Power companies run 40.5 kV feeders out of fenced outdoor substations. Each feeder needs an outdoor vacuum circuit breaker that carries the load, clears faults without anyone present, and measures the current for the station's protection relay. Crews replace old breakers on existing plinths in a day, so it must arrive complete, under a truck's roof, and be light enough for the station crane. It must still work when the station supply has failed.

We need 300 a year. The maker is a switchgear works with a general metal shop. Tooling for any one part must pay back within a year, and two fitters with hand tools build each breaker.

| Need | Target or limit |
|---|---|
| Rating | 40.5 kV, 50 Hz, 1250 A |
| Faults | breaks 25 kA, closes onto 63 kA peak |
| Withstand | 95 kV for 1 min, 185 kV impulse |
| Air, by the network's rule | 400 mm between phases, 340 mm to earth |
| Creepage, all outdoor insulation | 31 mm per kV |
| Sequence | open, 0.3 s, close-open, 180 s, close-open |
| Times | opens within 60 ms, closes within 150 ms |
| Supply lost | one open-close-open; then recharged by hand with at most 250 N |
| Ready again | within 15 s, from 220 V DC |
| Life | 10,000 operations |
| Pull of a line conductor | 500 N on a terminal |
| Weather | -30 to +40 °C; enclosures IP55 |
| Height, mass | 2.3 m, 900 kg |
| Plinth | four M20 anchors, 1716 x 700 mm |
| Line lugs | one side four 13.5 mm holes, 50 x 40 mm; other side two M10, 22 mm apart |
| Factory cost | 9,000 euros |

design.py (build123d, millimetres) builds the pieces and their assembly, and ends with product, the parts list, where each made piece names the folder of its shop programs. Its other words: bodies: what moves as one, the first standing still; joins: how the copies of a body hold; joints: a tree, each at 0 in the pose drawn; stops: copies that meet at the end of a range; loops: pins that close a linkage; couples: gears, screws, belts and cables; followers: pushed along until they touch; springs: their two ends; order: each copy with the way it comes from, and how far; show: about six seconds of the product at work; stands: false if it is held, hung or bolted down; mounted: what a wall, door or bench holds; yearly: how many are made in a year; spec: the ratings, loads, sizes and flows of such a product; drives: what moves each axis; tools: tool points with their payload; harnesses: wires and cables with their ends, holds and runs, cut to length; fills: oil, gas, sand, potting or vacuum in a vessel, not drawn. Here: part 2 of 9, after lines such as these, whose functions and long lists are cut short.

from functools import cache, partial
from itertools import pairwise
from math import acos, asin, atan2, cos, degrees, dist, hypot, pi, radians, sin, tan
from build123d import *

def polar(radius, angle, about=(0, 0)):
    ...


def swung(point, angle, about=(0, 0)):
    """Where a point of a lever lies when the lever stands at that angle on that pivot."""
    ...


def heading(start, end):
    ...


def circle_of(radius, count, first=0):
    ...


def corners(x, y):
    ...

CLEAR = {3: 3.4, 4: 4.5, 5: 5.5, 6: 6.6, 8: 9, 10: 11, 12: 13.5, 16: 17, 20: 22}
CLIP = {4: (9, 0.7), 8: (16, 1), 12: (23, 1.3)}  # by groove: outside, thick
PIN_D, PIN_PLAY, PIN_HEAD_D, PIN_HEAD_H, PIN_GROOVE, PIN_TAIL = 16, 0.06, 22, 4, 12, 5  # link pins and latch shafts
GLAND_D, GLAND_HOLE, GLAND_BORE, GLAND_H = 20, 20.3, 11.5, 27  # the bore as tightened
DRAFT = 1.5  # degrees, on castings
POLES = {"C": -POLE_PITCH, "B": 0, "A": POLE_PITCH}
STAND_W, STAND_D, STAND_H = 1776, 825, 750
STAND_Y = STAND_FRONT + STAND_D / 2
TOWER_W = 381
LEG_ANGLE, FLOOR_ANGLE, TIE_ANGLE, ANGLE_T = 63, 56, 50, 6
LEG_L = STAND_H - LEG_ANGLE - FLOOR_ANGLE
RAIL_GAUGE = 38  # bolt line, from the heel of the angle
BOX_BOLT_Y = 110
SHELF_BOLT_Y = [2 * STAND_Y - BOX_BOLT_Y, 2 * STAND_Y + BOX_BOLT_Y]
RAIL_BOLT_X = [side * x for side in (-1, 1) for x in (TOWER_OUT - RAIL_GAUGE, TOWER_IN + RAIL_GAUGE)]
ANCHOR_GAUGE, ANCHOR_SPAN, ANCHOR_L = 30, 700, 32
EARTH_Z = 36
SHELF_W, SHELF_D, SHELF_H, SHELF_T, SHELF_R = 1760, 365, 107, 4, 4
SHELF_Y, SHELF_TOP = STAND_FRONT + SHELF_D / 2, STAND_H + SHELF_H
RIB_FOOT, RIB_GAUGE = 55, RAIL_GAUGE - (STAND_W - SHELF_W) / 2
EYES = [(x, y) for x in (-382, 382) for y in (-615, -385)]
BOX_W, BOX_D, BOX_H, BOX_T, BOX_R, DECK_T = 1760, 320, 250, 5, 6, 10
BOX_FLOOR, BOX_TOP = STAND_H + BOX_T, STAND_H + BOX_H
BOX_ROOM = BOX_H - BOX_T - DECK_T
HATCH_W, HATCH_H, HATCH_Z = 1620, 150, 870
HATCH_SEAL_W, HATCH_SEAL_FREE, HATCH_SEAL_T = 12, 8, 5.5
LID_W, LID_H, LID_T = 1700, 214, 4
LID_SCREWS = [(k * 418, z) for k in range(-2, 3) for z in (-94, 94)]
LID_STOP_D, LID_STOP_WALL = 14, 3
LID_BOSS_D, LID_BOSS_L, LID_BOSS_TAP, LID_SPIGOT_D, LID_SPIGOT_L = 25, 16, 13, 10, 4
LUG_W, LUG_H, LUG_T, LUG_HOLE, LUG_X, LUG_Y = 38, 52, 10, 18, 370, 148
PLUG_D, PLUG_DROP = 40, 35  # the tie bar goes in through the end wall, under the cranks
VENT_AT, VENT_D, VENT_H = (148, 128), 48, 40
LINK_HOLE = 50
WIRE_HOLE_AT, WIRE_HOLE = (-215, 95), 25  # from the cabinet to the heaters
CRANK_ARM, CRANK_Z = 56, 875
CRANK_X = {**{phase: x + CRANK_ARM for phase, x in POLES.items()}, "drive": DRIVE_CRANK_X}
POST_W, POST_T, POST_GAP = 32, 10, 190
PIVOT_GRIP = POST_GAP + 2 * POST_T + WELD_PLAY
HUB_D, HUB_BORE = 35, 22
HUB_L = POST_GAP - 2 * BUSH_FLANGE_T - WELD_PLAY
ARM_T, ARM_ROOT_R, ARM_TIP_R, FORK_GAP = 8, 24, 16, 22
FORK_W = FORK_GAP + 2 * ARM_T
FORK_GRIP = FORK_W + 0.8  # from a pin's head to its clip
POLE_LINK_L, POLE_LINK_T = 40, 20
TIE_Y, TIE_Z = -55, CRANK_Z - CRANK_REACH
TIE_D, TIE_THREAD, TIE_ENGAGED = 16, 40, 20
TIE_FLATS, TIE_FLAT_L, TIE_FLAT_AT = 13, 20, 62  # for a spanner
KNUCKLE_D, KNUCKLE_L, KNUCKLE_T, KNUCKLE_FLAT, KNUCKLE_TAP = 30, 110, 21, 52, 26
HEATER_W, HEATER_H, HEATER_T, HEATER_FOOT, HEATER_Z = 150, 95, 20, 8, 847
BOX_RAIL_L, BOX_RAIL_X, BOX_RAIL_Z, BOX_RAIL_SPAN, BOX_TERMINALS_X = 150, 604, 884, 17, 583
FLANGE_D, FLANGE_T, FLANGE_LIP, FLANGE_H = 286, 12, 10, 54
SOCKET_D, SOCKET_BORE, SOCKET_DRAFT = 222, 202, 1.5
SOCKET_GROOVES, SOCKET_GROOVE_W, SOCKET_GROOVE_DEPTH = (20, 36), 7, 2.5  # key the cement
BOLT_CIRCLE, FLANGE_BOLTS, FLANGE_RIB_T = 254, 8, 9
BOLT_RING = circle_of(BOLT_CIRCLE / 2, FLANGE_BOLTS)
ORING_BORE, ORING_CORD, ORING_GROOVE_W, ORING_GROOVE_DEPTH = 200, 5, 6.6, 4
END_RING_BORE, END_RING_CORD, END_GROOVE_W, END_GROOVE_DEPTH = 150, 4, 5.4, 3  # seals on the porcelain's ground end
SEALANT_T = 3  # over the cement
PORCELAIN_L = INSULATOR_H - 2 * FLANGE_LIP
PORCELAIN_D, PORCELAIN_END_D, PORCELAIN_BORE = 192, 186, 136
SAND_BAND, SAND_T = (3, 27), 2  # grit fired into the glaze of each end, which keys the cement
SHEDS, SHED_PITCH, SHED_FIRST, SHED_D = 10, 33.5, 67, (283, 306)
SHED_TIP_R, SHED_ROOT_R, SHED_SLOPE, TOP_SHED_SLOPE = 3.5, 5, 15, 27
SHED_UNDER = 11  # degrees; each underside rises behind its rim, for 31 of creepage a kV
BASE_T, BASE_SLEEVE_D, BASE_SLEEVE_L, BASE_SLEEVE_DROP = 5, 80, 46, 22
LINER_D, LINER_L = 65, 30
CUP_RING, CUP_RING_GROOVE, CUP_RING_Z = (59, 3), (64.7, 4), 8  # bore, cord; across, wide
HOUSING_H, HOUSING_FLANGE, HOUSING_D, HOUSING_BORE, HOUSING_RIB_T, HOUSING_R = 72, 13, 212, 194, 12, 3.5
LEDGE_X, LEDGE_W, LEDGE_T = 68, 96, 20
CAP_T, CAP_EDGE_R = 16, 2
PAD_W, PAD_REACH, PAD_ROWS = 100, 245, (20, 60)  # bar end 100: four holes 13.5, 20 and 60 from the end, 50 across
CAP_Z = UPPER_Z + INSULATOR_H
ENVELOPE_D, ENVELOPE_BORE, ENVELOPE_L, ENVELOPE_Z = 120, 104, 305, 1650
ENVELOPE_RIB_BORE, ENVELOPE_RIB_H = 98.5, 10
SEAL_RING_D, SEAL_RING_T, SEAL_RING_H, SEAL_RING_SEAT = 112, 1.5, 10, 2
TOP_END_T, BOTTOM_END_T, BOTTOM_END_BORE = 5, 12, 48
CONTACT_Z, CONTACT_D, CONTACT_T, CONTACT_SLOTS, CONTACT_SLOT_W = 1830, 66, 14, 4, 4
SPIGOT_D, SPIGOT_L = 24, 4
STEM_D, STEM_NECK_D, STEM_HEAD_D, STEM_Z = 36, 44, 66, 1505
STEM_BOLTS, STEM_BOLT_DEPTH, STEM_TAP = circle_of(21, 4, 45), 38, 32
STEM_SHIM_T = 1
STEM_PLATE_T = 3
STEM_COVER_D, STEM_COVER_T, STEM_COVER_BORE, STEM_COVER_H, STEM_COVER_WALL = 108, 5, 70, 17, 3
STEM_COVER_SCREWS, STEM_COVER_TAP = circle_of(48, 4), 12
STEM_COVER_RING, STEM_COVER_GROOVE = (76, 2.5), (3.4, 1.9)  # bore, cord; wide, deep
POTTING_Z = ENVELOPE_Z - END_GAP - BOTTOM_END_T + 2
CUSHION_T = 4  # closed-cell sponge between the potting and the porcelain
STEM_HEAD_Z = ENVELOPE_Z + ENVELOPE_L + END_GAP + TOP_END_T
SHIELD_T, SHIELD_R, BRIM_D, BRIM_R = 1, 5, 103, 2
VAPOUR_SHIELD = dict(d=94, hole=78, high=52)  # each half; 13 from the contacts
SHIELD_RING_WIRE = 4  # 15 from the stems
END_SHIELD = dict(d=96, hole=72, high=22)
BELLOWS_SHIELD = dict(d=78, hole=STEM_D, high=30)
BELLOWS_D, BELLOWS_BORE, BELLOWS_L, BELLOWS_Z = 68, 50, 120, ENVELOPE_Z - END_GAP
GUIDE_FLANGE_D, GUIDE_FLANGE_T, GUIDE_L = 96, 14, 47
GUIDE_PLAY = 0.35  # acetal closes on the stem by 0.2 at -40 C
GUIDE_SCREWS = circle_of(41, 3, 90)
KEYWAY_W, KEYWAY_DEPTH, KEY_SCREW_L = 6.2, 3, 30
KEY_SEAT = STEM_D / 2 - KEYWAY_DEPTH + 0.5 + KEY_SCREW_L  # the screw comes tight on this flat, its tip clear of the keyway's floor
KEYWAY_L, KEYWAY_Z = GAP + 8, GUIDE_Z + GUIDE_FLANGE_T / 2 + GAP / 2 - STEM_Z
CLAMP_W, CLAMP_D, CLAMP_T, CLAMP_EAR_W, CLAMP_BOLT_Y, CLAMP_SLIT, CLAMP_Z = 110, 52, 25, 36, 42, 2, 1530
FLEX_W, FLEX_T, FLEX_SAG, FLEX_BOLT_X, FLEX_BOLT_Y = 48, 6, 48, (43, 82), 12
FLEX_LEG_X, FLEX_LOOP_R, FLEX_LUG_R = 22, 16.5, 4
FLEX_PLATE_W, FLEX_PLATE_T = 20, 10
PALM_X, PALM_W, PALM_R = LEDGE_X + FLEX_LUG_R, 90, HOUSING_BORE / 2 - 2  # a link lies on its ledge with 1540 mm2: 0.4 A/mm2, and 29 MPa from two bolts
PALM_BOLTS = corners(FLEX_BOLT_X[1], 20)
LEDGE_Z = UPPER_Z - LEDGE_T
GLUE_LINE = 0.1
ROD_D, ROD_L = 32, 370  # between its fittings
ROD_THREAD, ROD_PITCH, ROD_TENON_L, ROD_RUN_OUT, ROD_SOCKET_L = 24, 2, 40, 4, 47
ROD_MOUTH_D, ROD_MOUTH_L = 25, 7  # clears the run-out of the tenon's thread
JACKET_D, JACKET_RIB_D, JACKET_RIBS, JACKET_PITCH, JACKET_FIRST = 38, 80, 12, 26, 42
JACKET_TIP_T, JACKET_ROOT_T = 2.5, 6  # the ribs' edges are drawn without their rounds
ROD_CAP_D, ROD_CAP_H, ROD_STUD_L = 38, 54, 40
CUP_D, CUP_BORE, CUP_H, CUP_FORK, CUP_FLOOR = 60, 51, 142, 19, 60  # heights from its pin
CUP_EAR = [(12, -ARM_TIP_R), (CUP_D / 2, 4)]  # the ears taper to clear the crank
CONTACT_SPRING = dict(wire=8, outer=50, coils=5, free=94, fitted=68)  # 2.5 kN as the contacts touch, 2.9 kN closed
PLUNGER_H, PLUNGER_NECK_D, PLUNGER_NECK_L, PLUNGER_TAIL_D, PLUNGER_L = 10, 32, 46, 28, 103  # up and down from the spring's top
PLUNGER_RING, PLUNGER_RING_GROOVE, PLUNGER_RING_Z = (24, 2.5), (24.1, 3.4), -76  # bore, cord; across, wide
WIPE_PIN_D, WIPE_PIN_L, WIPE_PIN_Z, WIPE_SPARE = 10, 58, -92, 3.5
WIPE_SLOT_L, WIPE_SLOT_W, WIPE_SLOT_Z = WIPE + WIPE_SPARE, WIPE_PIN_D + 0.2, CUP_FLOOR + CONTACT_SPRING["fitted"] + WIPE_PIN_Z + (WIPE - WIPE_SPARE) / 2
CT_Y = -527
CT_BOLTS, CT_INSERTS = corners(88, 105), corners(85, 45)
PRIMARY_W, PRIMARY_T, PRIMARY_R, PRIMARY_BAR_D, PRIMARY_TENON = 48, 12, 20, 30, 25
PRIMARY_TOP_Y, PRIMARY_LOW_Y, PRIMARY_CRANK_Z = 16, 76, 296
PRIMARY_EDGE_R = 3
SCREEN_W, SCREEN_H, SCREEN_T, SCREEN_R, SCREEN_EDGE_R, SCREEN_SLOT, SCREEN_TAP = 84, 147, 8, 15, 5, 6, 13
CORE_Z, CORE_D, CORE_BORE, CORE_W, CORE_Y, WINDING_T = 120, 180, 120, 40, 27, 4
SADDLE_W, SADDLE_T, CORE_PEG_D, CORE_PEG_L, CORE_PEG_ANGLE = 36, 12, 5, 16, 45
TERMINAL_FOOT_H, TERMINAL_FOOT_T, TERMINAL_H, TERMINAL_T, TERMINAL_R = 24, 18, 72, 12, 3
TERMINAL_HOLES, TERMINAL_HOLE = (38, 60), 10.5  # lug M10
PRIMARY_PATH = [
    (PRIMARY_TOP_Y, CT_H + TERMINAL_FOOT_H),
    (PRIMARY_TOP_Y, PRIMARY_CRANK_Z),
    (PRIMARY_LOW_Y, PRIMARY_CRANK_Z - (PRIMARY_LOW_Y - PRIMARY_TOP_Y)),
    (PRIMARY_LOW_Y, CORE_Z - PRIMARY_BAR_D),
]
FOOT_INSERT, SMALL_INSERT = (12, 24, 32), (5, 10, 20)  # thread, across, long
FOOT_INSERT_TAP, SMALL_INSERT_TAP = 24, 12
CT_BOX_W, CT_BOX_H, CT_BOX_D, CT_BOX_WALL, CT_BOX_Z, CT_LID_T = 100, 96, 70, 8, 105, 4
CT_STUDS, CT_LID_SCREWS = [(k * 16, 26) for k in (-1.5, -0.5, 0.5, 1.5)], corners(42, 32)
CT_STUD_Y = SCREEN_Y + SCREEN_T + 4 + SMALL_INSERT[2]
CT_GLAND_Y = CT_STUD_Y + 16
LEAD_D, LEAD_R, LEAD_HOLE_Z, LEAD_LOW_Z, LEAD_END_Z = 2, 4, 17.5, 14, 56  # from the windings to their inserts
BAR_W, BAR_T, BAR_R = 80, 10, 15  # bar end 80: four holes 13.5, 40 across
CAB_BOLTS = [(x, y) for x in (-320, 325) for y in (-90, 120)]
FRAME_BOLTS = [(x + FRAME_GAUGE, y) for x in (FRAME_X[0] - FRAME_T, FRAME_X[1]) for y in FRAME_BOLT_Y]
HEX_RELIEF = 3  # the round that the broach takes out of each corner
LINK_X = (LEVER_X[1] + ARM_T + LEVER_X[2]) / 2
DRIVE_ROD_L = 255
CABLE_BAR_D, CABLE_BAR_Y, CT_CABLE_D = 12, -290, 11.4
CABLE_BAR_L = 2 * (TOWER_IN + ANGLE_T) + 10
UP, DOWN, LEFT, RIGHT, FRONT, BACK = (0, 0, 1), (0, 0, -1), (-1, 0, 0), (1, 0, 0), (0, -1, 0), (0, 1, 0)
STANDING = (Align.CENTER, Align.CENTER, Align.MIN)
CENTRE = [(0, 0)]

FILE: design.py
def toward(point, way, x_way=None):
    """The place whose origin is that point and whose z runs that way."""
    return Plane(origin=point, z_dir=way, x_dir=x_way or (BACK if abs(way[0]) > 0.9 else RIGHT)).location


def boss(d, z0, z1, at=CENTRE, mode=Mode.ADD):
    with Locations(*[(x, y, z0) for x, y in at]):
        Cylinder(d / 2, z1 - z0, align=STANDING, mode=mode)


def bore(d, z0, z1, at=CENTRE):
    boss(d, z0, z1, at, Mode.SUBTRACT)


def drill(d, depth, way, *starts, mode=Mode.SUBTRACT):
    with Locations(*[Plane(origin=start, z_dir=way).location for start in starts]):
        Cylinder(d / 2, depth, align=STANDING, mode=mode)


def block(xs, ys, zs, mode=Mode.ADD):
    with Locations((min(xs), min(ys), min(zs))):
        Box(*(abs(b - a) for a, b in (xs, ys, zs)), align=Align.MIN, mode=mode)


def notch(xs, ys, zs):
    block(xs, ys, zs, Mode.SUBTRACT)


def across(width, middle=0):
    return (middle - width / 2, middle + width / 2)


def outline(points, plane=Plane.XY):
    """A closed outline; a third number rounds that corner."""
    with BuildSketch(plane) as sketch:
        Polygon(*[point[:2] for point in points], align=None)
        for radius in sorted({point[2] for point in points if len(point) > 2}):
            spots = [point[:2] for point in points if point[2:] == (radius,)]
            fillet([v for v in sketch.vertices() if any(dist((v.X, v.Y), spot) < 1e-4 for spot in spots)], radius)
    return sketch.sketch


def turn(points, mode=Mode.ADD):
    """Revolves a half section of (radius, height) about z."""
    revolve(outline(points, Plane.XZ), Axis.Z, mode=mode)


def hexagon(flats, z0, z1, mode=Mode.ADD):
    extrude(outline(circle_of(flats / 2 / cos(pi / 6), 6), Plane.XY.offset(z0)), z1 - z0, mode=mode)


def broached(flats, length):
    """A hexagon hole whose corners are relieved, so that the hub doesn't crack from them."""
    hexagon(flats, 0, length, Mode.SUBTRACT)
    bore(HEX_RELIEF, 0, length, circle_of(flats / 2 / cos(pi / 6) - HEX_RELIEF / 3, 6))


def panel(width, height, radius, z0, z1, at=CENTRE, mode=Mode.ADD):
    with BuildSketch(Plane.XY.offset(z0)) as sketch:
        with Locations(*at):
            RectangleRounded(width, height, radius)
    extrude(sketch.sketch, z1 - z0, mode=mode)


def folded(points, thickness, radius, plane):
    """The section of bent sheet: the points run along one face, and the metal lies to their left. radius: one for all bends, or one for each."""
    ways = [heading(a, b) for a, b in zip(points, points[1:])]
    near, far = [points[0]], [polar(thickness, ways[0] + 90, points[0])]
    for point, before, after, inner in zip(points[1:], ways, ways[1:], radius if isinstance(radius, tuple) else [radius] * len(ways)):
        bend = (after - before + 180) % 360 - 180
        radii = (inner + thickness, inner) if bend > 0 else (inner, inner + thickness)
        near.append((*point, radii[0]))
        far.append((*polar(thickness / cos(radians(bend / 2)), before + bend / 2 + 90, point), radii[1]))
    return outline([*near, points[-1], polar(thickness, ways[-1] + 90, points[-1]), *far[::-1]], plane)


def arm(root_r, tip_r, tip):
    """The outline of a lever from a round end at the origin to another at tip."""
    way, flare = heading((0, 0), tip), degrees(acos((root_r - tip_r) / hypot(*tip)))
    with BuildSketch() as sketch:
        with BuildLine():
            root = ThreePointArc(polar(root_r, way + flare), polar(root_r, way + 180), polar(root_r, way - flare))
            end = ThreePointArc(polar(tip_r, way - flare, tip), polar(tip_r, way, tip), polar(tip_r, way + flare, tip))
            Line(root @ 1, end @ 0)
            Line(end @ 1, root @ 0)
        make_face()
    return sketch.sketch


def shed(core_d, d, z, tip_r, root_r, slope, under):
    """The three corners of a weather shed's section, from below."""
    centre, rise, droop = d / 2 - tip_r, tan(radians(slope)), tan(radians(under))
    above, below = tip_r / cos(radians(slope)), tip_r / cos(radians(under))
    beyond, reach = (above + below) / (rise - droop), centre - core_d / 2
    return [(core_d / 2, z - below + reach * droop, root_r), (centre + beyond, z + above - beyond * rise, tip_r), (core_d / 2, z + above + reach * rise, root_r)]


def tube(d, inside, length):
    with BuildPart() as part:
        boss(d, 0, length)
        bore(inside, 0, length)
    return part.part


def rod(d, length, edge=1):
    with BuildPart() as part:
        boss(d, 0, length)
        chamfer(part.edges().filter_by(GeomType.CIRCLE), edge)
    return part.part


def bent_wire(d, points, radius):
    """Along corners of (y, z); it starts upright."""
    with BuildPart() as wire:
        with BuildLine(Plane.YZ) as path:
            FilletPolyline(*points, radius=radius)
        with BuildSketch(Plane((0, *points[0]))):
            Circle(d / 2)
        sweep(path=path.wire())
    return wire.part


def coil_spring(spring):
    # drawn as the tube that its coils fill
    return tube(spring["outer"], spring["outer"] - 2 * spring["wire"], spring["fitted"])


def neck(d, root, z0, z1):
    turn([(root / 2, z0), (d, z0), (d, z1), (root / 2, z1)], Mode.SUBTRACT)


def clip_groove(d, groove, z):
    neck(d, groove, z, z + CLIP[groove][1] + 0.05)


def face_groove(inside, width, z0, z1):
    turn([(inside / 2, z0), (inside / 2 + width, z0), (inside / 2 + width, z1), (inside / 2, z1)], Mode.SUBTRACT)


# ---------------------------------------------------------------- stand and shelf


def angle_bar(size, length, mitred=False, flat_holes=(), hole=0, earth=False):
    """Equal angle along x, heel on the axis, one leg toward +y and one toward +z."""
    with BuildPart() as bar:
        section = [(0, 0), (size, 0), (size, ANGLE_T), (ANGLE_T, ANGLE_T), (ANGLE_T, size), (0, size)]
        extrude(outline(section, Plane.YZ), length / 2, both=True)
        if mitred:
            extrude(outline([(-length / 2, 0), (length / 2, 0), (length / 2 - size, size), (size - length / 2, size)]), size, mode=Mode.INTERSECT)
        if flat_holes:
            bore(hole, 0, ANGLE_T, flat_holes)
        if earth:
            drill(CLEAR[12], ANGLE_T, BACK, (0, 0, EARTH_Z))
    return bar.part


def make_long_floor_rail():
    return angle_bar(FLOOR_ANGLE, STAND_W, mitred=True)


def make_end_floor_rail():
    return angle_bar(FLOOR_ANGLE, STAND_D, True, [(x, ANCHOR_GAUGE) for x in across(ANCHOR_SPAN)], CLEAR[20], earth=True)


def make_inner_floor_rail():
    return angle_bar(TIE_ANGLE, STAND_D - 2 * ANGLE_T)


def make_leg():
    return angle_bar(LEG_ANGLE, LEG_L)


def make_short_top_rail():
    return angle_bar(LEG_ANGLE, TOWER_W, mitred=True)


def make_long_top_rail():
    return angle_bar(LEG_ANGLE, STAND_D, True, [(side * (y - STAND_Y), RAIL_GAUGE) for side in (-1, 1) for y in SHELF_BOLT_Y], CLEAR[12])


def make_shelf():
    """Channel, open below; its top face is z = 0."""
    half, seats = SHELF_D / 2, [(x, CT_Y - SHELF_Y) for x in POLES.values()]
    with BuildPart() as shelf:
        extrude(folded([(half, -SHELF_H), (half, 0), (-half, 0), (-half, -SHELF_H)], SHELF_T, SHELF_R, Plane.YZ), SHELF_W / 2, both=True)
        bore(CLEAR[12], -SHELF_T, 0, [swung(bolt, 0, seat) for seat in seats for bolt in CT_BOLTS] + [(x, y - SHELF_Y) for x, y in EYES])
        bore(26, -SHELF_T, 0, [swung(head, 0, seat) for seat in seats for head in CT_INSERTS])  # room for bolt heads
        bore(GLAND_HOLE, -SHELF_T, 0, [(x, y + CT_GLAND_Y) for x, y in seats])
    return shelf.part


def make_shelf_rib():
    """Closes or stiffens the shelf, and bolts it down by its foot."""
    half, high = SHELF_D / 2 - SHELF_T, SHELF_H - SHELF_T
    with BuildPart() as rib:
        extrude(folded([(0, high), (0, 0), (RIB_FOOT, 0)], SHELF_T, SHELF_R, Plane.XZ), half, both=True)
        extrude(outline([(-half, 0), (half, 0), (half, high, SHELF_R), (-half, high, SHELF_R)], Plane.YZ), RIB_FOOT, mode=Mode.INTERSECT)
        bore(CLEAR[12], 0, SHELF_T, [(RIB_GAUGE, y - SHELF_Y) for y in SHELF_BOLT_Y])
    return rib.part


def make_mirrored_shelf_rib():
    with BuildPart() as rib:
        add(make_shelf_rib())
        mirror(about=Plane.YZ, mode=Mode.REPLACE)
    return rib.part


def make_cable_bar():
    # carries the transformers' cables from tower to tower
    with BuildPart() as bar:
        boss(CABLE_BAR_D, *across(CABLE_BAR_L))
    return bar.part


# ---------------------------------------------------------------- linkage box


def make_trough():
    half, high, hatch = BOX_D / 2, BOX_H - DECK_T, HATCH_Z - STAND_H
    with BuildPart() as trough:
        extrude(folded([(-half, high), (-half, 0), (half, 0), (half, high)], BOX_T, BOX_R, Plane.YZ), BOX_W / 2, both=True)
        with BuildSketch(Plane.XZ.offset(-half)):
            with Locations((0, hatch)):
                RectangleRounded(HATCH_W, HATCH_H, 5)
        extrude(amount=BOX_T, mode=Mode.SUBTRACT)
        drill(LID_SPIGOT_D, BOX_T, FRONT, *[(x, half, hatch + z) for x, z in LID_SCREWS])
        bore(CLEAR[12], 0, BOX_T, [(x, y) for x in RAIL_BOLT_X for y in across(2 * BOX_BOLT_Y)])
        bore(CLEAR[10], 0, BOX_T, CAB_BOLTS + FRAME_BOLTS)
        bore(LINK_HOLE, 0, BOX_T, [(LINK_X, 0)])
        bore(WIRE_HOLE + 15, 0, BOX_T, [WIRE_HOLE_AT])
    return trough.part


def make_box_end():
    half = BOX_D / 2 - BOX_T
    with BuildPart() as end:
        extrude(outline([(-half, 0, BOX_R), (half, 0, BOX_R), (half, BOX_ROOM), (-half, BOX_ROOM)]), BOX_T)
        bore(PLUG_D, 0, BOX_T, [(TIE_Y, TIE_Z - PLUG_DROP - BOX_FLOOR)])  # M40 x 1.5
    return end.part


def make_deck():
    with BuildPart() as deck:
        block(across(BOX_W), across(BOX_D), (0, DECK_T))
        bore(BASE_SLEEVE_D + 1, 0, DECK_T, [(x, 0) for x in POLES.values()])
        bore(10, 0, DECK_T, [(pole + x, y) for pole in POLES.values() for x, y in BOLT_RING])
        bore(GLAND_D, 0, DECK_T, [VENT_AT])
    return deck.part


def make_lifting_lug():
    with BuildPart() as lug:
        block(across(LUG_W), (0, LUG_H - LUG_W / 2), across(LUG_T))
        boss(LUG_W, *across(LUG_T), [(0, LUG_H - LUG_W / 2)])
        bore(LUG_HOLE, *across(LUG_T), [(0, LUG_H - LUG_W / 2)])
    return lug.part


def make_post():
    """Props the deck beside a pole; it is tapped for a heater and its terminal rail."""
    with BuildPart() as post:
        block(across(POST_W), (0, BOX_ROOM), across(POST_T))
        bore(5, *across(POST_T), [(0, HEATER_Z - BOX_FLOOR), *[(x, BOX_RAIL_Z - BOX_FLOOR) for x in across(BOX_RAIL_SPAN)]])
    return post.part


def make_pivot_post():
    """Props the deck on a pole's other side and carries a crank's pivot."""
    with BuildPart() as post:
        block(across(POST_W), (0, BOX_ROOM), across(POST_T))
        bore(PIN_D, *across(POST_T), [(0, CRANK_Z - BOX_FLOOR)])
        bore(5, *across(POST_T), [(0, HEATER_Z - BOX_FLOOR)])
    return post.part


def make_box_gasket():
    with BuildPart() as gasket:
        panel(HATCH_W + 2 * HATCH_SEAL_W, HATCH_H + 2 * HATCH_SEAL_W, 5, 0, HATCH_SEAL_FREE)
        panel(HATCH_W, HATCH_H, 5, 0, HATCH_SEAL_FREE, mode=Mode.SUBTRACT)
    return gasket.part


def make_box_cover():
    with BuildPart() as cover:
        panel(LID_W, LID_H, 4, 0, LID_T)
        bore(CLEAR[6], 0, LID_T, LID_SCREWS)
    return cover.part


def make_cover_stop():
    """Welded behind each hole of the cover, so that its screw comes tight with the gasket squeezed by 30%."""
    return tube(LID_STOP_D, LID_STOP_D - 2 * LID_STOP_WALL, HATCH_SEAL_T)


def make_cover_boss():
    """Blind and welded all round, so that no water follows the screw in."""
    with BuildPart() as part:
        boss(LID_SPIGOT_D - 0.1, 0, LID_SPIGOT_L)
        boss(LID_BOSS_D, LID_SPIGOT_L, LID_BOSS_L)
        bore(6, 0, LID_BOSS_TAP)
    return part.part


def make_crank_hub():
    return tube(HUB_D, HUB_BORE, HUB_L)


def make_crank_arm():
    with BuildPart() as part:
        extrude(arm(ARM_ROOT_R, ARM_TIP_R, (CRANK_ARM, 0)), ARM_T / 2, both=True)
        bore(HUB_D + 0.2, *across(ARM_T))
        bore(PIN_D, *across(ARM_T), [(CRANK_ARM, 0)])
    return part.part


def make_pivot_pin():
    """Stands in a pair of posts, with a clip outside each."""
    with BuildPart() as pin:
        boss(PIN_D - PIN_PLAY, 0, PIVOT_GRIP / 2 + PIN_TAIL)
        chamfer(pin.edges().sort_by(Axis.Z)[-1], 1)
        clip_groove(PIN_D, PIN_GROOVE, PIVOT_GRIP / 2)
        mirror(about=Plane.XY)
    return pin.part


def make_link_pin():
    """The head lies below z = 0; a clip sits just beyond the fork."""
    with BuildPart() as pin:
        boss(PIN_D - PIN_PLAY, 0, FORK_GRIP + PIN_TAIL)
        chamfer(pin.edges().sort_by(Axis.Z)[-1], 1)
        boss(PIN_HEAD_D, -PIN_HEAD_H, 0)
        clip_groove(PIN_D, PIN_GROOVE, FORK_GRIP)
    return pin.part


def make_pole_link():
    with BuildPart() as link:
        extrude(arm(ARM_TIP_R, ARM_TIP_R, (POLE_LINK_L, 0)), POLE_LINK_T / 2, both=True)
        bore(PIN_D, *across(POLE_LINK_T), [(0, 0), (POLE_LINK_L, 0)])
    return link.part


def make_tie_knuckle():
    """Joins two tie rods and takes the crank's pin between its flats. Its -z end is tapped left-hand."""
    with BuildPart() as knuckle:
        boss(KNUCKLE_D, *across(KNUCKLE_L))
        chamfer(knuckle.edges().filter_by(GeomType.CIRCLE), 1)
        for side in (-1, 1):
            notch((side * KNUCKLE_T / 2, side * KNUCKLE_D), across(KNUCKLE_D), across(KNUCKLE_FLAT))
            drill(TIE_D, KNUCKLE_TAP, (0, 0, -side), (0, 0, side * KNUCKLE_L / 2))
        drill(PIN_D, KNUCKLE_T, RIGHT, (-KNUCKLE_T / 2, 0, 0))
    return knuckle.part


def tie_rod_length(first, second):
    return CRANK_X[second] - CRANK_X[first] - KNUCKLE_L + 2 * TIE_ENGAGED


def tie_rod(first, second):
    """A turnbuckle: its far end has a left-hand thread. A quarter turn, from the hatch, changes the overtravel of the poles beyond it by 1."""
    with BuildPart() as tie:
        add(rod(TIE_D, tie_rod_length(first, second)))
        for side in (-1, 1):
            notch((side * TIE_FLATS / 2, side * TIE_D), across(TIE_D), across(TIE_FLAT_L, TIE_FLAT_AT))
    return tie.part


def make_long_tie_rod():
    return tie_rod("C", "B")


def make_short_tie_rod():
    return tie_rod("B", "drive")


def make_middle_tie_rod():
    return tie_rod("drive", "A")


def make_drive_rod():
    return rod(TIE_D, DRIVE_ROD_L)


# ---------------------------------------------------------------- poles


def make_pole_base():
    """The seat of the lowest O-ring; it is bedded on the deck in sealant."""
    with BuildPart() as base:
        boss(FLANGE_D, 0, BASE_T)
        bore(BASE_SLEEVE_D + 0.2, 0, BASE_T)
        bore(CLEAR[10], 0, BASE_T, BOLT_RING)
    return base.part


def make_base_sleeve():
    # centres the pole in the deck, and carries the bush that guides the spring cup and the ring that seals it
    with BuildPart() as sleeve:
        boss(BASE_SLEEVE_D, 0, BASE_SLEEVE_L)
        chamfer(sleeve.edges().sort_by(Axis.Z)[0], 1.5)
        bore(CUP_D + 0.4, 0, BASE_SLEEVE_L)
        bore(CUP_RING_GROOVE[0], *across(CUP_RING_GROOVE[1], CUP_RING_Z))
        bore(LINER_D, BASE_SLEEVE_L - LINER_L, BASE_SLEEVE_L)
        chamfer(sleeve.edges().group_by(Axis.Z)[-1].sort_by(SortBy.RADIUS)[0], 1)
    return sleeve.part


def sand_band(end=0, way=1):
    """The section of a porcelain's sanded band, from its end inward. The grit is drawn smooth"""
    wall, (low, high) = PORCELAIN_END_D / 2, SAND_BAND
    return [(radius, end + way * z) for radius, z in ((wall, low), (wall + SAND_T, low + 1), (wall + SAND_T, high - 1), (wall, high))]


def make_porcelain():
    end, neck = PORCELAIN_END_D / 2, FLANGE_H - FLANGE_LIP
    profile = [(PORCELAIN_BORE / 2, 0), (end, 0), *sand_band(), (end, neck), (PORCELAIN_D / 2, neck + 2)]
    for k in range(SHEDS):
        slope = TOP_SHED_SLOPE if k == SHEDS - 1 else SHED_SLOPE
        profile += shed(PORCELAIN_D, SHED_D[k % 2], SHED_FIRST + k * SHED_PITCH, SHED_TIP_R, SHED_ROOT_R, slope, SHED_UNDER)
    profile[-1] = profile[-1][:2]  # the top shed runs up to the flange
    with BuildPart() as porcelain:
        turn([*profile, (end, PORCELAIN_L - neck), *sand_band(PORCELAIN_L, -1)[::-1], (end, PORCELAIN_L), (PORCELAIN_BORE / 2, PORCELAIN_L)])
    return porcelain.part


def socket_wall(top=FLANGE_H):
    """The grooved bore of a flange, from its floor up."""
    wall, deep = SOCKET_BORE / 2, SOCKET_BORE / 2 + SOCKET_GROOVE_DEPTH
    grooves = [point for z in SOCKET_GROOVES for point in ((wall, z), (deep, z), (deep, z + SOCKET_GROOVE_W), (wall, z + SOCKET_GROOVE_W))]
    return [(wall, FLANGE_LIP), *grooves, (wall, top)]


def drafted(height):
    return height * tan(radians(DRAFT))


def flange_body():
    """The outside of a flange as it is cast: rim, socket and gussets."""
    rim, socket = FLANGE_D / 2, SOCKET_D / 2
    with BuildPart() as body:
        turn([(0, FLANGE_H), (socket, FLANGE_H, 3), (socket + SOCKET_DRAFT, FLANGE_T, 3), (rim - drafted(FLANGE_T), FLANGE_T, 2), (rim, 0), (0, 0)])
        with BuildPart(mode=Mode.PRIVATE) as gusset:
            for z, tip in ((FLANGE_T - 1, rim - 4.5), (FLANGE_T + 8, rim - 5.5), (FLANGE_H - 5.5, socket + 5)):
                with BuildSketch(Plane.XY.offset(z)), Locations((socket - 4, 0)):
                    RectangleRounded(tip - socket + 4, FLANGE_RIB_T - 2 * drafted(z - FLANGE_T), 2, align=(Align.MIN, Align.CENTER))
            loft(ruled=True)
        with PolarLocations(0, FLANGE_BOLTS, 180 / FLANGE_BOLTS):
            add(gusset.part)
        fillet(body.edges(Select.NEW), 2)
    return body.part


def make_flange():
    """Not magnetic, as the phase current runs through it. Its joint face is z = 0; the cementing jig holds the porcelain down on the O-ring in its lip."""
    with BuildPart() as flange:
        add(flange_body())
        turn([(0, 0), (PORCELAIN_BORE / 2, 0), (PORCELAIN_BORE / 2, FLANGE_LIP), *socket_wall(), (0, FLANGE_H)], Mode.SUBTRACT)
        face_groove(ORING_BORE, ORING_GROOVE_W, 0, ORING_GROOVE_DEPTH)
        face_groove(END_RING_BORE, END_GROOVE_W, FLANGE_LIP - END_GROOVE_DEPTH, FLANGE_LIP)
        bore(CLEAR[10], 0, FLANGE_T, BOLT_RING)
    return flange.part


def make_cement():
    top = FLANGE_H - SEALANT_T
    with BuildPart() as cement:
        turn([(PORCELAIN_END_D / 2, FLANGE_LIP), *socket_wall(top), (PORCELAIN_END_D / 2, top), *sand_band(FLANGE_LIP)[::-1]])
    return cement.part


def make_cement_sealant():
    """Keeps rain and frost out of the cement."""
    return tube(SOCKET_BORE, PORCELAIN_END_D, SEALANT_T)


def pad_holes(span):
    return [(x, row - PAD_REACH) for row in PAD_ROWS for x in across(span)]


def padded_flange():
    """A pole flange with its terminal pad toward -y."""
    with BuildSketch() as sketch:
        Circle(FLANGE_D / 2)
        Rectangle(PAD_W, PAD_REACH, align=(Align.CENTER, Align.MAX))
        fillet(sketch.vertices().group_by(Axis.Y)[1], 8)
        fillet(sketch.vertices().group_by(Axis.Y)[0], 6)
    return sketch.sketch


def padded_slab(wide, narrow):
    """Drafted from the height where the mould parts to the other."""
    with BuildPart() as slab:
        extrude(Pos(Z=wide) * padded_flange(), abs(narrow - wide), dir=UP if narrow > wide else DOWN)
        sides = [face for face in slab.faces() if abs(face.normal_at().Z) < 0.5]
        draft(sides, Plane((0, 0, wide), z_dir=UP if narrow > wide else DOWN), DRAFT)
    return slab.part


def housing_casting():
    """The lower terminal: a ribbed spool with a pad outside and two tinned ledges inside for the flexible links."""
    barrel, rim, top = HOUSING_D / 2, FLANGE_D / 2, HOUSING_H - HOUSING_FLANGE
    with BuildPart() as housing:
        add(padded_slab(HOUSING_FLANGE, 0))
        turn([(0, top), (rim, top), (rim - drafted(HOUSING_FLANGE), HOUSING_H), (0, HOUSING_H)])
        with BuildSketch(Plane.XY.offset(HOUSING_FLANGE)) as waist:
            Circle(barrel)
            with PolarLocations((rim + barrel) / 2 - 4, FLANGE_BOLTS, 180 / FLANGE_BOLTS):
                Rectangle(rim - barrel, HOUSING_RIB_T)
            fillet(waist.edges().filter_by(GeomType.LINE).vertices(), HOUSING_R)
        extrude(amount=top - HOUSING_FLANGE)
        fillet([edge for face in housing.faces().filter_by(Plane.XY) for wire in face.inner_wires() for edge in wire.edges()], HOUSING_R - 0.5)
        bore(HOUSING_BORE, 0, HOUSING_H - LEDGE_T)
        with BuildSketch(Plane.XY.offset(HOUSING_H)) as throat:
            Circle(HOUSING_BORE / 2)
            with PolarLocations(LEDGE_X, 2):
                Rectangle(barrel - LEDGE_X, LEDGE_W, align=(Align.MIN, Align.CENTER), mode=Mode.SUBTRACT)
            fillet(throat.vertices(), HOUSING_R)
        extrude(amount=-LEDGE_T, mode=Mode.SUBTRACT)
    return housing.part


@cache
def make_middle_housing():
    with BuildPart() as housing:
        add(housing_casting())
        bore(10, HOUSING_H - LEDGE_T, HOUSING_H, PALM_BOLTS)
        bore(CLEAR[10], 0, HOUSING_H, BOLT_RING)
        bore(CLEAR[12], 0, HOUSING_FLANGE, pad_holes(BAR_W / 2))
    return housing.part


@cache
def make_top_cap():
    """The upper terminal; the interrupter hangs under it."""
    with BuildPart() as cap:
        add(padded_slab(0, CAP_T))
        fillet(cap.edges().group_by(Axis.Z)[-1], CAP_EDGE_R)
        bore(CLEAR[10], 0, CAP_T, BOLT_RING + STEM_BOLTS)
        bore(5, CAP_T - STEM_COVER_TAP, CAP_T, STEM_COVER_SCREWS)
        bore(CLEAR[12], 0, CAP_T, pad_holes(PAD_W / 2))
    return cap.part


def make_envelope():
    wall, rib, top = ENVELOPE_BORE / 2, ENVELOPE_RIB_BORE / 2, CONTACT_Z - ENVELOPE_Z
    with BuildPart() as envelope:
        turn([(wall, 0), (ENVELOPE_D / 2, 0), (ENVELOPE_D / 2, ENVELOPE_L), (wall, ENVELOPE_L), (wall, top), (rib, top), (rib, top - ENVELOPE_RIB_H), (wall, top - ENVELOPE_RIB_H - 4)])
    return envelope.part


def make_seal_ring():
    """Brazed edge-on to the metallised ceramic, with which it shrinks as the bottle cools."""
    return tube(SEAL_RING_D, SEAL_RING_D - 2 * SEAL_RING_T, SEAL_RING_H)


def end_plate(thickness, hole, screws=()):
    """Its inner face is z = 0; the step round it centres the seal ring."""
    with BuildPart() as plate:
        boss(SEAL_RING_D, -thickness, -SEAL_RING_SEAT)
        chamfer(plate.edges().sort_by(Axis.Z)[0], 1)
        boss(SEAL_RING_D - 2 * SEAL_RING_T - 0.2, -SEAL_RING_SEAT, 0)
        bore(hole, -thickness, 0)
        if screws:
            bore(5, -thickness, -3, screws)
    return plate.part


def make_top_end_plate():
    return end_plate(TOP_END_T, STEM_NECK_D + 0.1)


def make_bottom_end_plate():
    return end_plate(BOTTOM_END_T, BOTTOM_END_BORE, GUIDE_SCREWS)


def make_fixed_stem():
    """z = 0 is the shoulder behind the contact."""
    head, top = STEM_HEAD_Z - CONTACT_Z - CONTACT_T, CAP_Z - STEM_SHIM_T - CONTACT_Z - CONTACT_T
    with BuildPart() as stem:
        boss(SPIGOT_D - 0.1, 0.2 - SPIGOT_L, 0)
        boss(STEM_NECK_D, 0, head)
        boss(STEM_HEAD_D, head, top)
        bore(10, top - STEM_BOLT_DEPTH, top, STEM_BOLTS)
    return stem.part


def make_moving_stem():
    neck, top = BELLOWS_Z + BELLOWS_L + SHIELD_T - STEM_Z, CONTACT_Z - CONTACT_T - STEM_Z
    with BuildPart() as stem:
        boss(STEM_D - 0.05, 0, neck)
        chamfer(stem.edges().sort_by(Axis.Z)[0], 1)
        boss(STEM_NECK_D, neck, top)
        boss(SPIGOT_D - 0.1, top, top + SPIGOT_L - 0.2)
        bore(16, 0, STEM_TAP)
        with BuildSketch(Plane.XZ.offset(STEM_D / 2)):  # the keyway keeps the bellows from twisting
            with Locations((0, KEYWAY_Z)):
                SlotCenterToCenter(KEYWAY_L, KEYWAY_W, rotation=90)
        extrude(amount=-KEYWAY_DEPTH, mode=Mode.SUBTRACT)
    return stem.part


def spiral_slot(hand):
    return [polar(21, 0), polar(27, hand * 35), polar(CONTACT_D / 2 + 3, hand * 60)]


def contact(hand):
    """Its face is z = 0. The spiral slots drive the arc round the rim; the two of a pair are of opposite hands."""
    with BuildPart() as disc:
        turn([(0, 0), (CONTACT_D / 2, 0, 4), (CONTACT_D / 2, CONTACT_T, 2), (0, CONTACT_T)])
        bore(SPIGOT_D, 0, 1)  # the contacts meet on a ring, so that the arc starts off centre
        bore(SPIGOT_D, CONTACT_T - SPIGOT_L, CONTACT_T)
        with BuildSketch():
            with BuildLine(mode=Mode.PRIVATE):
                spiral = ThreePointArc(*spiral_slot(hand))
            with PolarLocations(0, CONTACT_SLOTS):
                SlotArc(spiral, CONTACT_SLOT_W)
        extrude(amount=CONTACT_T, mode=Mode.SUBTRACT)
    return disc.part


def make_fixed_contact():
    return contact(1)


def make_moving_contact():
    return contact(-1)


def shield_line(d, hole, high, brim=0):
    """The outer face of a spun cup, from its hole to its mouth."""
    if brim:
        return [(hole / 2, 0), (d / 2, 0), (d / 2, high - SHIELD_T), (brim / 2, high - SHIELD_T)]
    return [(hole / 2, 0), (d / 2, 0), (d / 2, high)]


def shield(**sizes):
    with BuildPart() as cup:
        revolve(folded(shield_line(**sizes), SHIELD_T, (SHIELD_R, BRIM_R), Plane.XZ), Axis.Z)
    return cup.part


def make_vapour_shield():
    """Two of these, brim to brim, close round the contacts and rest on the rib of the envelope."""
    return shield(**VAPOUR_SHIELD, brim=BRIM_D)


def make_shield_ring():
    """Brazed inside each end of the vapour shield, so that no cut edge faces a stem."""
    with BuildPart() as ring:
        Torus(VAPOUR_SHIELD["hole"] / 2, SHIELD_RING_WIRE / 2)
    return ring.part


def make_end_shield():
    """Keeps the field and the vapour off the brazed edge of the ceramic."""
    return shield(**END_SHIELD)


def make_bellows():
    # hydroformed foil, brazed at both ends; drawn as the tube that its folds fill
    return tube(BELLOWS_D, BELLOWS_BORE, BELLOWS_L)


def make_bellows_shield():
    return shield(**BELLOWS_SHIELD)


def make_stem_guide():
    with BuildPart() as guide:
        boss(GUIDE_FLANGE_D, 0, GUIDE_FLANGE_T)
        boss(BOTTOM_END_BORE - 0.2, 0, GUIDE_L)
        chamfer(guide.edges().sort_by(Axis.Z)[-1], 1)
        bore(STEM_D + GUIDE_PLAY, 0, GUIDE_L)
        bore(CLEAR[5], 0, GUIDE_FLANGE_T, GUIDE_SCREWS)
        notch(across(GUIDE_FLANGE_D), (-GUIDE_FLANGE_D, -KEY_SEAT), (0, GUIDE_FLANGE_T))
        drill(6, KEY_SEAT, FRONT, (0, 0, GUIDE_FLANGE_T / 2))
    return guide.part


def make_stem_shim():
    """Tinned, to keep the stem's bare copper off the cap's aluminium."""
    with BuildPart() as shim:
        boss(STEM_HEAD_D, 0, STEM_SHIM_T)
        bore(CLEAR[10], 0, STEM_SHIM_T, STEM_BOLTS)
    return shim.part

def make_stem_plate():
    """Spreads the load of the stem bolts' conical washers over the cast cap."""
    with BuildPart() as plate:
        boss(STEM_HEAD_D, 0, STEM_PLATE_T)
        bore(CLEAR[10], 0, STEM_PLATE_T, STEM_BOLTS)
    return plate.part


def make_stem_cover():
    # keeps the rain off the stem's bolts and out of their joint
    hood, rim = STEM_COVER_BORE / 2 + STEM_COVER_WALL, STEM_COVER_D / 2
    with BuildPart() as cover:
        turn([(0, 0), (rim, 0), (rim, STEM_COVER_T, 1), (hood, STEM_COVER_T, 1), (hood, STEM_COVER_H, 4), (0, STEM_COVER_H)])
        bore(STEM_COVER_BORE, 0, STEM_COVER_H - STEM_COVER_WALL)
        face_groove(STEM_COVER_RING[0], STEM_COVER_GROOVE[0], 0, STEM_COVER_GROOVE[1])
        bore(CLEAR[5], 0, STEM_COVER_T, STEM_COVER_SCREWS)
    return cover.part


def make_potting():
    """Poured with the pole upside down on its cap: it bonds to its cushion, and buries both metal ends of the bottle. z is the product's."""
    plate, ceramic, head, wall, top = SEAL_RING_D / 2, ENVELOPE_D / 2, STEM_HEAD_D / 2, PORCELAIN_BORE / 2 - CUSHION_T, ENVELOPE_Z + ENVELOPE_L
    bottle = [(plate, POTTING_Z), (plate, ENVELOPE_Z), (ceramic, ENVELOPE_Z), (ceramic, top), (plate, top), (plate, STEM_HEAD_Z - 1), (plate - 1, STEM_HEAD_Z), (head, STEM_HEAD_Z)]
    with BuildPart() as potting:
        turn([*bottle, (head, CAP_Z), (wall, CAP_Z), (wall, POTTING_Z)])
    return potting.part


def make_potting_cushion():
    """Lines the porcelain all along the potting, which swells or shrinks by 41 cm3 in 50 K. That is 7% of the cushion, and 23% above the bottle: under 0.1 MPa."""
    return tube(PORCELAIN_BORE, PORCELAIN_BORE - 2 * CUSHION_T, CAP_Z - POTTING_Z)


def make_stem_clamp():
    with BuildPart() as clamp:
        x, y, ear, end = CLAMP_W / 2, CLAMP_D / 2, CLAMP_EAR_W / 2, CLAMP_BOLT_Y + 11
        extrude(outline([(-x, -y, 4), (x, -y, 4), (x, y, 4), (ear, y, 5.5), (ear, end, 2), (-ear, end, 2), (-ear, y, 5.5), (-x, y, 4)]), CLAMP_T)
        bore(STEM_D, 0, CLAMP_T)
        notch(across(CLAMP_SLIT), (0, end), (0, CLAMP_T))
        drill(CLEAR[10], CLAMP_EAR_W, RIGHT, (-ear, CLAMP_BOLT_Y, CLAMP_T / 2))
        bore(CLEAR[10], 0, CLAMP_T, corners(FLEX_BOLT_X[0], FLEX_BOLT_Y))
    return clamp.part


def palm(z0, z1):
    """The outline of a flexible link's fixed end and of its plate: from the bend out to the housing's wall."""
    with BuildSketch(Plane.XY.offset(z0)) as sketch:
        Circle(PALM_R)
        with Locations((PALM_X, 0)):
            Rectangle(PALM_R, PALM_W, align=(Align.MIN, Align.CENTER), mode=Mode.INTERSECT)
        fillet(sketch.vertices().filter_by(lambda corner: abs(corner.Y) > 1), 2)
    extrude(sketch.sketch, z1 - z0)
    bore(CLEAR[10], z0, z1, PALM_BOLTS[2:])


def make_flexible_link():
    """A pack of copper foils from under the clamp (z = 0) to a wide palm under the housing's ledge. Both angled ends are welded solid; the loop between them rolls by half the gap."""
    down, up, ledge = FLEX_LEG_X + FLEX_T, LEDGE_X - FLEX_T, LEDGE_Z - CLAMP_Z
    path = [(PALM_X + 1, ledge), (up, ledge), (up, -FLEX_SAG), (down, -FLEX_SAG), (down, -FLEX_T), (FLEX_BOLT_X[0] + 10, -FLEX_T)]
    with BuildPart() as link:
        extrude(folded(path, FLEX_T, (FLEX_LUG_R, FLEX_LOOP_R, FLEX_LOOP_R, FLEX_LUG_R), Plane.XZ), FLEX_W / 2, both=True)
        palm(ledge - FLEX_T, ledge)
        bore(CLEAR[10], -FLEX_T, 0, [(FLEX_BOLT_X[0], y) for y in across(2 * FLEX_BOLT_Y)])
    return link.part


def make_palm_plate():
    """Spreads the force of both bolts and their conical washers over the soft copper of a flexible link's palm."""
    with BuildPart() as plate:
        palm(0, FLEX_PLATE_T)
    return plate.part


def make_link_plate():
    """The nut of both bolts at a flexible link's moving end."""
    with BuildPart() as plate:
        block(across(FLEX_PLATE_W), across(FLEX_W), across(FLEX_PLATE_T))
        bore(10, *across(FLEX_PLATE_T), [(0, y) for y in across(2 * FLEX_BOLT_Y)])
    return plate.part


def make_insulating_rod():
    """Its threaded tenons are screwed home in their fittings with epoxy. The lower shoulder is z = 0."""
    with BuildPart() as part:
        boss(ROD_THREAD, -ROD_TENON_L, ROD_L + ROD_TENON_L)
        chamfer(part.edges().filter_by(GeomType.CIRCLE), 1.5)
        boss(ROD_D, 0, ROD_L)
    return part.part


def make_rod_jacket():
    """Ribbed silicone, moulded on the rod: 20 of creepage for each kV."""
    rib = [(JACKET_D / 2, -JACKET_ROOT_T / 2), (JACKET_RIB_D / 2, -JACKET_TIP_T / 2), (JACKET_RIB_D / 2, JACKET_TIP_T / 2), (JACKET_D / 2, JACKET_ROOT_T / 2)]
    ribs = [(radius, JACKET_FIRST + k * JACKET_PITCH + z) for k in range(JACKET_RIBS) for radius, z in rib]
    with BuildPart() as jacket:
        turn([(ROD_D / 2, 0), (JACKET_D / 2, 0), *ribs, (JACKET_D / 2, ROD_L), (ROD_D / 2, ROD_L)])
    return jacket.part


def make_rod_cap():
    """Its mouth is z = 0. Its stud screws into the moving stem, and is set there to the pole's measured height."""
    with BuildPart() as cap:
        boss(ROD_CAP_D, 0, ROD_CAP_H)
        fillet(cap.edges().filter_by(GeomType.CIRCLE), 3)
        boss(16, ROD_CAP_H, ROD_CAP_H + ROD_STUD_L)
        chamfer(cap.edges().sort_by(Axis.Z)[-1], 1)
        bore(ROD_THREAD, 0, ROD_SOCKET_L)
        bore(ROD_MOUTH_D, 0, ROD_MOUTH_L)
    return cap.part


def make_rod_plunger():
    """Its head rests on the contact spring, z = 0; its tail runs down through spring and seal to the wipe pin, which shows under the deck."""
    with BuildPart() as plunger:
        boss(CUP_BORE - 0.3, 0, PLUNGER_H)
        fillet(plunger.edges().sort_by(Axis.Z)[-1], 3)
        boss(PLUNGER_NECK_D, -PLUNGER_NECK_L, 0)
        boss(PLUNGER_TAIL_D - 0.1, -PLUNGER_L, 0)
        chamfer(plunger.edges().sort_by(Axis.Z)[0], 1)
        turn([(0, -PLUNGER_L), (2, -PLUNGER_L), (0, 3.5 - PLUNGER_L)], Mode.SUBTRACT)  # centre hole
        neck(PLUNGER_TAIL_D, PLUNGER_RING_GROOVE[0], *across(PLUNGER_RING_GROOVE[1], PLUNGER_RING_Z))
        bore(ROD_THREAD, PLUNGER_H - ROD_SOCKET_L, PLUNGER_H)
        bore(ROD_MOUTH_D, PLUNGER_H - ROD_MOUTH_L, PLUNGER_H)
        drill(WIPE_PIN_D, PLUNGER_TAIL_D, BACK, (0, -PLUNGER_TAIL_D / 2, WIPE_PIN_Z))
    return plunger.part


def make_spring_cup():
    """Holds the contact spring preloaded. The gap over the wipe pin in its slot is the overtravel: 4 when new, 1 when the contacts are worn out. Its fork's pin is at z = 0."""
    with BuildPart() as cup:
        boss(CUP_D - 0.08, -ARM_TIP_R, CUP_H)
        fillet(cup.edges().sort_by(Axis.Z)[-1], 3)
        bore(CUP_BORE, CUP_FLOOR, CUP_H)
        bore(PLUNGER_TAIL_D, CUP_FORK - 1, CUP_FLOOR)
        chamfer([rims.sort_by(SortBy.RADIUS)[0] for rims in cup.edges().filter_by(GeomType.CIRCLE).group_by(Axis.Z) if round(rims[0].center().Z) in (CUP_FLOOR, CUP_H)], 1)
        for ys in (across(FORK_GAP), (FORK_W / 2, CUP_D), (-CUP_D, -FORK_W / 2)):
            notch(across(CUP_D), ys, (-ARM_TIP_R, CUP_FORK))
        for side in (-1, 1):
            ear = [(side * x, z) for x, z in (*CUP_EAR, (CUP_D / 2, -ARM_TIP_R))]
            extrude(outline(ear, Plane.XZ), CUP_D / 2, both=True, mode=Mode.SUBTRACT)
        with BuildSketch(Plane.XZ):
            Circle(PIN_D / 2)
            with Locations((0, WIPE_SLOT_Z)):
                SlotCenterToCenter(WIPE_SLOT_L, WIPE_SLOT_W, rotation=90)
        extrude(amount=CUP_D / 2, both=True, mode=Mode.SUBTRACT)
    return cup.part


def make_wipe_pin():
    """Takes the blow that parts the contacts."""
    return rod(WIPE_PIN_D + 0.04, WIPE_PIN_L)


def make_contact_spring():
    return coil_spring(CONTACT_SPRING)


# ---------------------------------------------------------------- current transformers


def make_primary_leg():
    """One side of the single primary turn."""
    with BuildPart() as leg:
        extrude(folded(PRIMARY_PATH, PRIMARY_T, PRIMARY_R, Plane.YZ), PRIMARY_W / 2, both=True)
        ends = leg.faces().filter_by(Plane.XY).edges()
        fillet([edge for face in leg.faces().filter_by(Plane.YZ) for edge in face.edges() if edge not in ends], PRIMARY_EDGE_R)
        drill(PRIMARY_TENON, PRIMARY_T, BACK, (0, PRIMARY_LOW_Y, CORE_Z))
    return leg.part


def make_primary_bar():
    """Passes through both cores; its tenons are brazed into one leg and silver-soldered into the other."""
    with BuildPart() as bar:
        boss(PRIMARY_BAR_D, *across(2 * PRIMARY_LOW_Y))
        boss(PRIMARY_TENON - 0.1, *across(2 * (PRIMARY_LOW_Y + PRIMARY_T)))
    return bar.part


def make_ct_terminal():
    with BuildPart() as terminal:
        section = [(0, 0), (TERMINAL_FOOT_T, 0), (TERMINAL_FOOT_T, TERMINAL_FOOT_H), (TERMINAL_T, TERMINAL_FOOT_H), (TERMINAL_T, TERMINAL_H), (0, TERMINAL_H)]
        extrude(outline(section, Plane.YZ), PRIMARY_W / 2, both=True)
        fillet(terminal.edges().filter_by(Axis.Y).group_by(Axis.Z)[-1], TERMINAL_R)
        drill(TERMINAL_HOLE, TERMINAL_T, BACK, *[(0, 0, z) for z in TERMINAL_HOLES])
    return terminal.part


def make_ct_link_terminal():
    """Flat, so that the link bar can run down its face"""
    with BuildPart() as terminal:
        block(across(PRIMARY_W), (0, TERMINAL_FOOT_T), (0, TERMINAL_H))
        fillet(terminal.edges().filter_by(Axis.Y).group_by(Axis.Z)[-1], TERMINAL_R)
        drill(TERMINAL_HOLE, TERMINAL_FOOT_T, BACK, *[(0, 0, z) for z in TERMINAL_HOLES])
    return terminal.part


def make_ct_core():
    with BuildPart() as core:
        boss(CORE_D, *across(CORE_W))
        bore(CORE_BORE, *across(CORE_W))
    return core.part


def wound_ring():
    inner, outer, half = CORE_BORE / 2 - WINDING_T, CORE_D / 2 + WINDING_T, CORE_W / 2 + WINDING_T
    with BuildPart() as ring:
        turn([(inner, -half, WINDING_T), (outer, -half, WINDING_T), (outer, half, WINDING_T), (inner, half, WINDING_T)])
        with PolarLocations(outer, 1, CORE_PEG_ANGLE):
            Box(3 * WINDING_T, 2 * CORE_PEG_D, 2 * SADDLE_T, mode=Mode.SUBTRACT)
    return ring.part


def make_ct_winding():
    """250 turns for 1250 / 5 A, with their cushioning tape; the earthing pin passes between start and finish."""
    with BuildPart() as winding:
        add(wound_ring())
        add(make_ct_core(), mode=Mode.SUBTRACT)
    return winding.part


def make_core_saddle():
    """Carries a wound core in the mould; its pin earths the core to the base plate."""
    floor = CORE_Z - CORE_D / 2
    with BuildPart() as saddle:
        block(across(SADDLE_W), across(SADDLE_T), (0, floor))
        drill(CORE_D + 2 * WINDING_T, SADDLE_T, BACK, (0, -SADDLE_T / 2, CORE_Z))
        bore(CORE_PEG_D, 0, floor)
    return saddle.part


def make_ct_screen():
    """Earthed, between the primary and the secondary terminals and leads. Its foot is y = 0; its rounded face, toward the primary, is on top."""
    half = SCREEN_W / 2
    with BuildPart() as screen:
        extrude(outline([(-half, 0), (half, 0), (half, SCREEN_H, SCREEN_R), (-half, SCREEN_H, SCREEN_R)]), SCREEN_T)
        fillet(screen.edges().group_by(Axis.Z)[-1].sort_by(Axis.Y)[1:], SCREEN_EDGE_R)
        with BuildSketch(), Locations(*[(x, 0) for x, _ in CT_STUDS]):
            SlotCenterToCenter(2 * LEAD_LOW_Z, SCREEN_SLOT, rotation=90)
        extrude(amount=SCREEN_T, mode=Mode.SUBTRACT)
        drill(4, SCREEN_TAP, BACK, (0, 0, SCREEN_T / 2))
    return screen.part


def lead_path(far):
    """From the tail of its insert down to the near winding, or under both to the far one; its end laps the winding's face."""
    y, top = CT_STUD_Y - LEAD_HOLE_Z, CT_BOX_Z + CT_STUDS[0][1] + SMALL_INSERT[1] / 2
    lap = (-1 if far else 1) * (CORE_Y + CORE_W / 2 + WINDING_T + (LEAD_D + GLUE_LINE) / 2)
    return [(y, top), (y, LEAD_LOW_Z), (lap, LEAD_LOW_Z), (lap, LEAD_END_Z)]


def make_near_secondary_lead():
    return bent_wire(LEAD_D, lead_path(far=False), LEAD_R)


def make_far_secondary_lead():
    return bent_wire(LEAD_D, lead_path(far=True), LEAD_R)


def insert_body(size):
    """A hexagon cast into the resin, with a waist that anchors it; its mouth is z = 0."""
    _, d, length = size
    with BuildPart() as part:
        hexagon(d, 0, length)
        turn([(0.42 * d, 0.35 * length), (d, 0.35 * length), (d, 0.6 * length), (0.42 * d, 0.6 * length)], Mode.SUBTRACT)
    return part.part


def make_foot_insert():
    with BuildPart() as part:
        add(insert_body(FOOT_INSERT))
        bore(FOOT_INSERT[0], 0, FOOT_INSERT_TAP)
    return part.part


def make_gland_insert():
    with BuildPart() as part:
        hexagon(GLAND_D + 6, 0, CT_BOX_WALL)
        bore(GLAND_D, 0, CT_BOX_WALL)  # M20 x 1.5
    return part.part
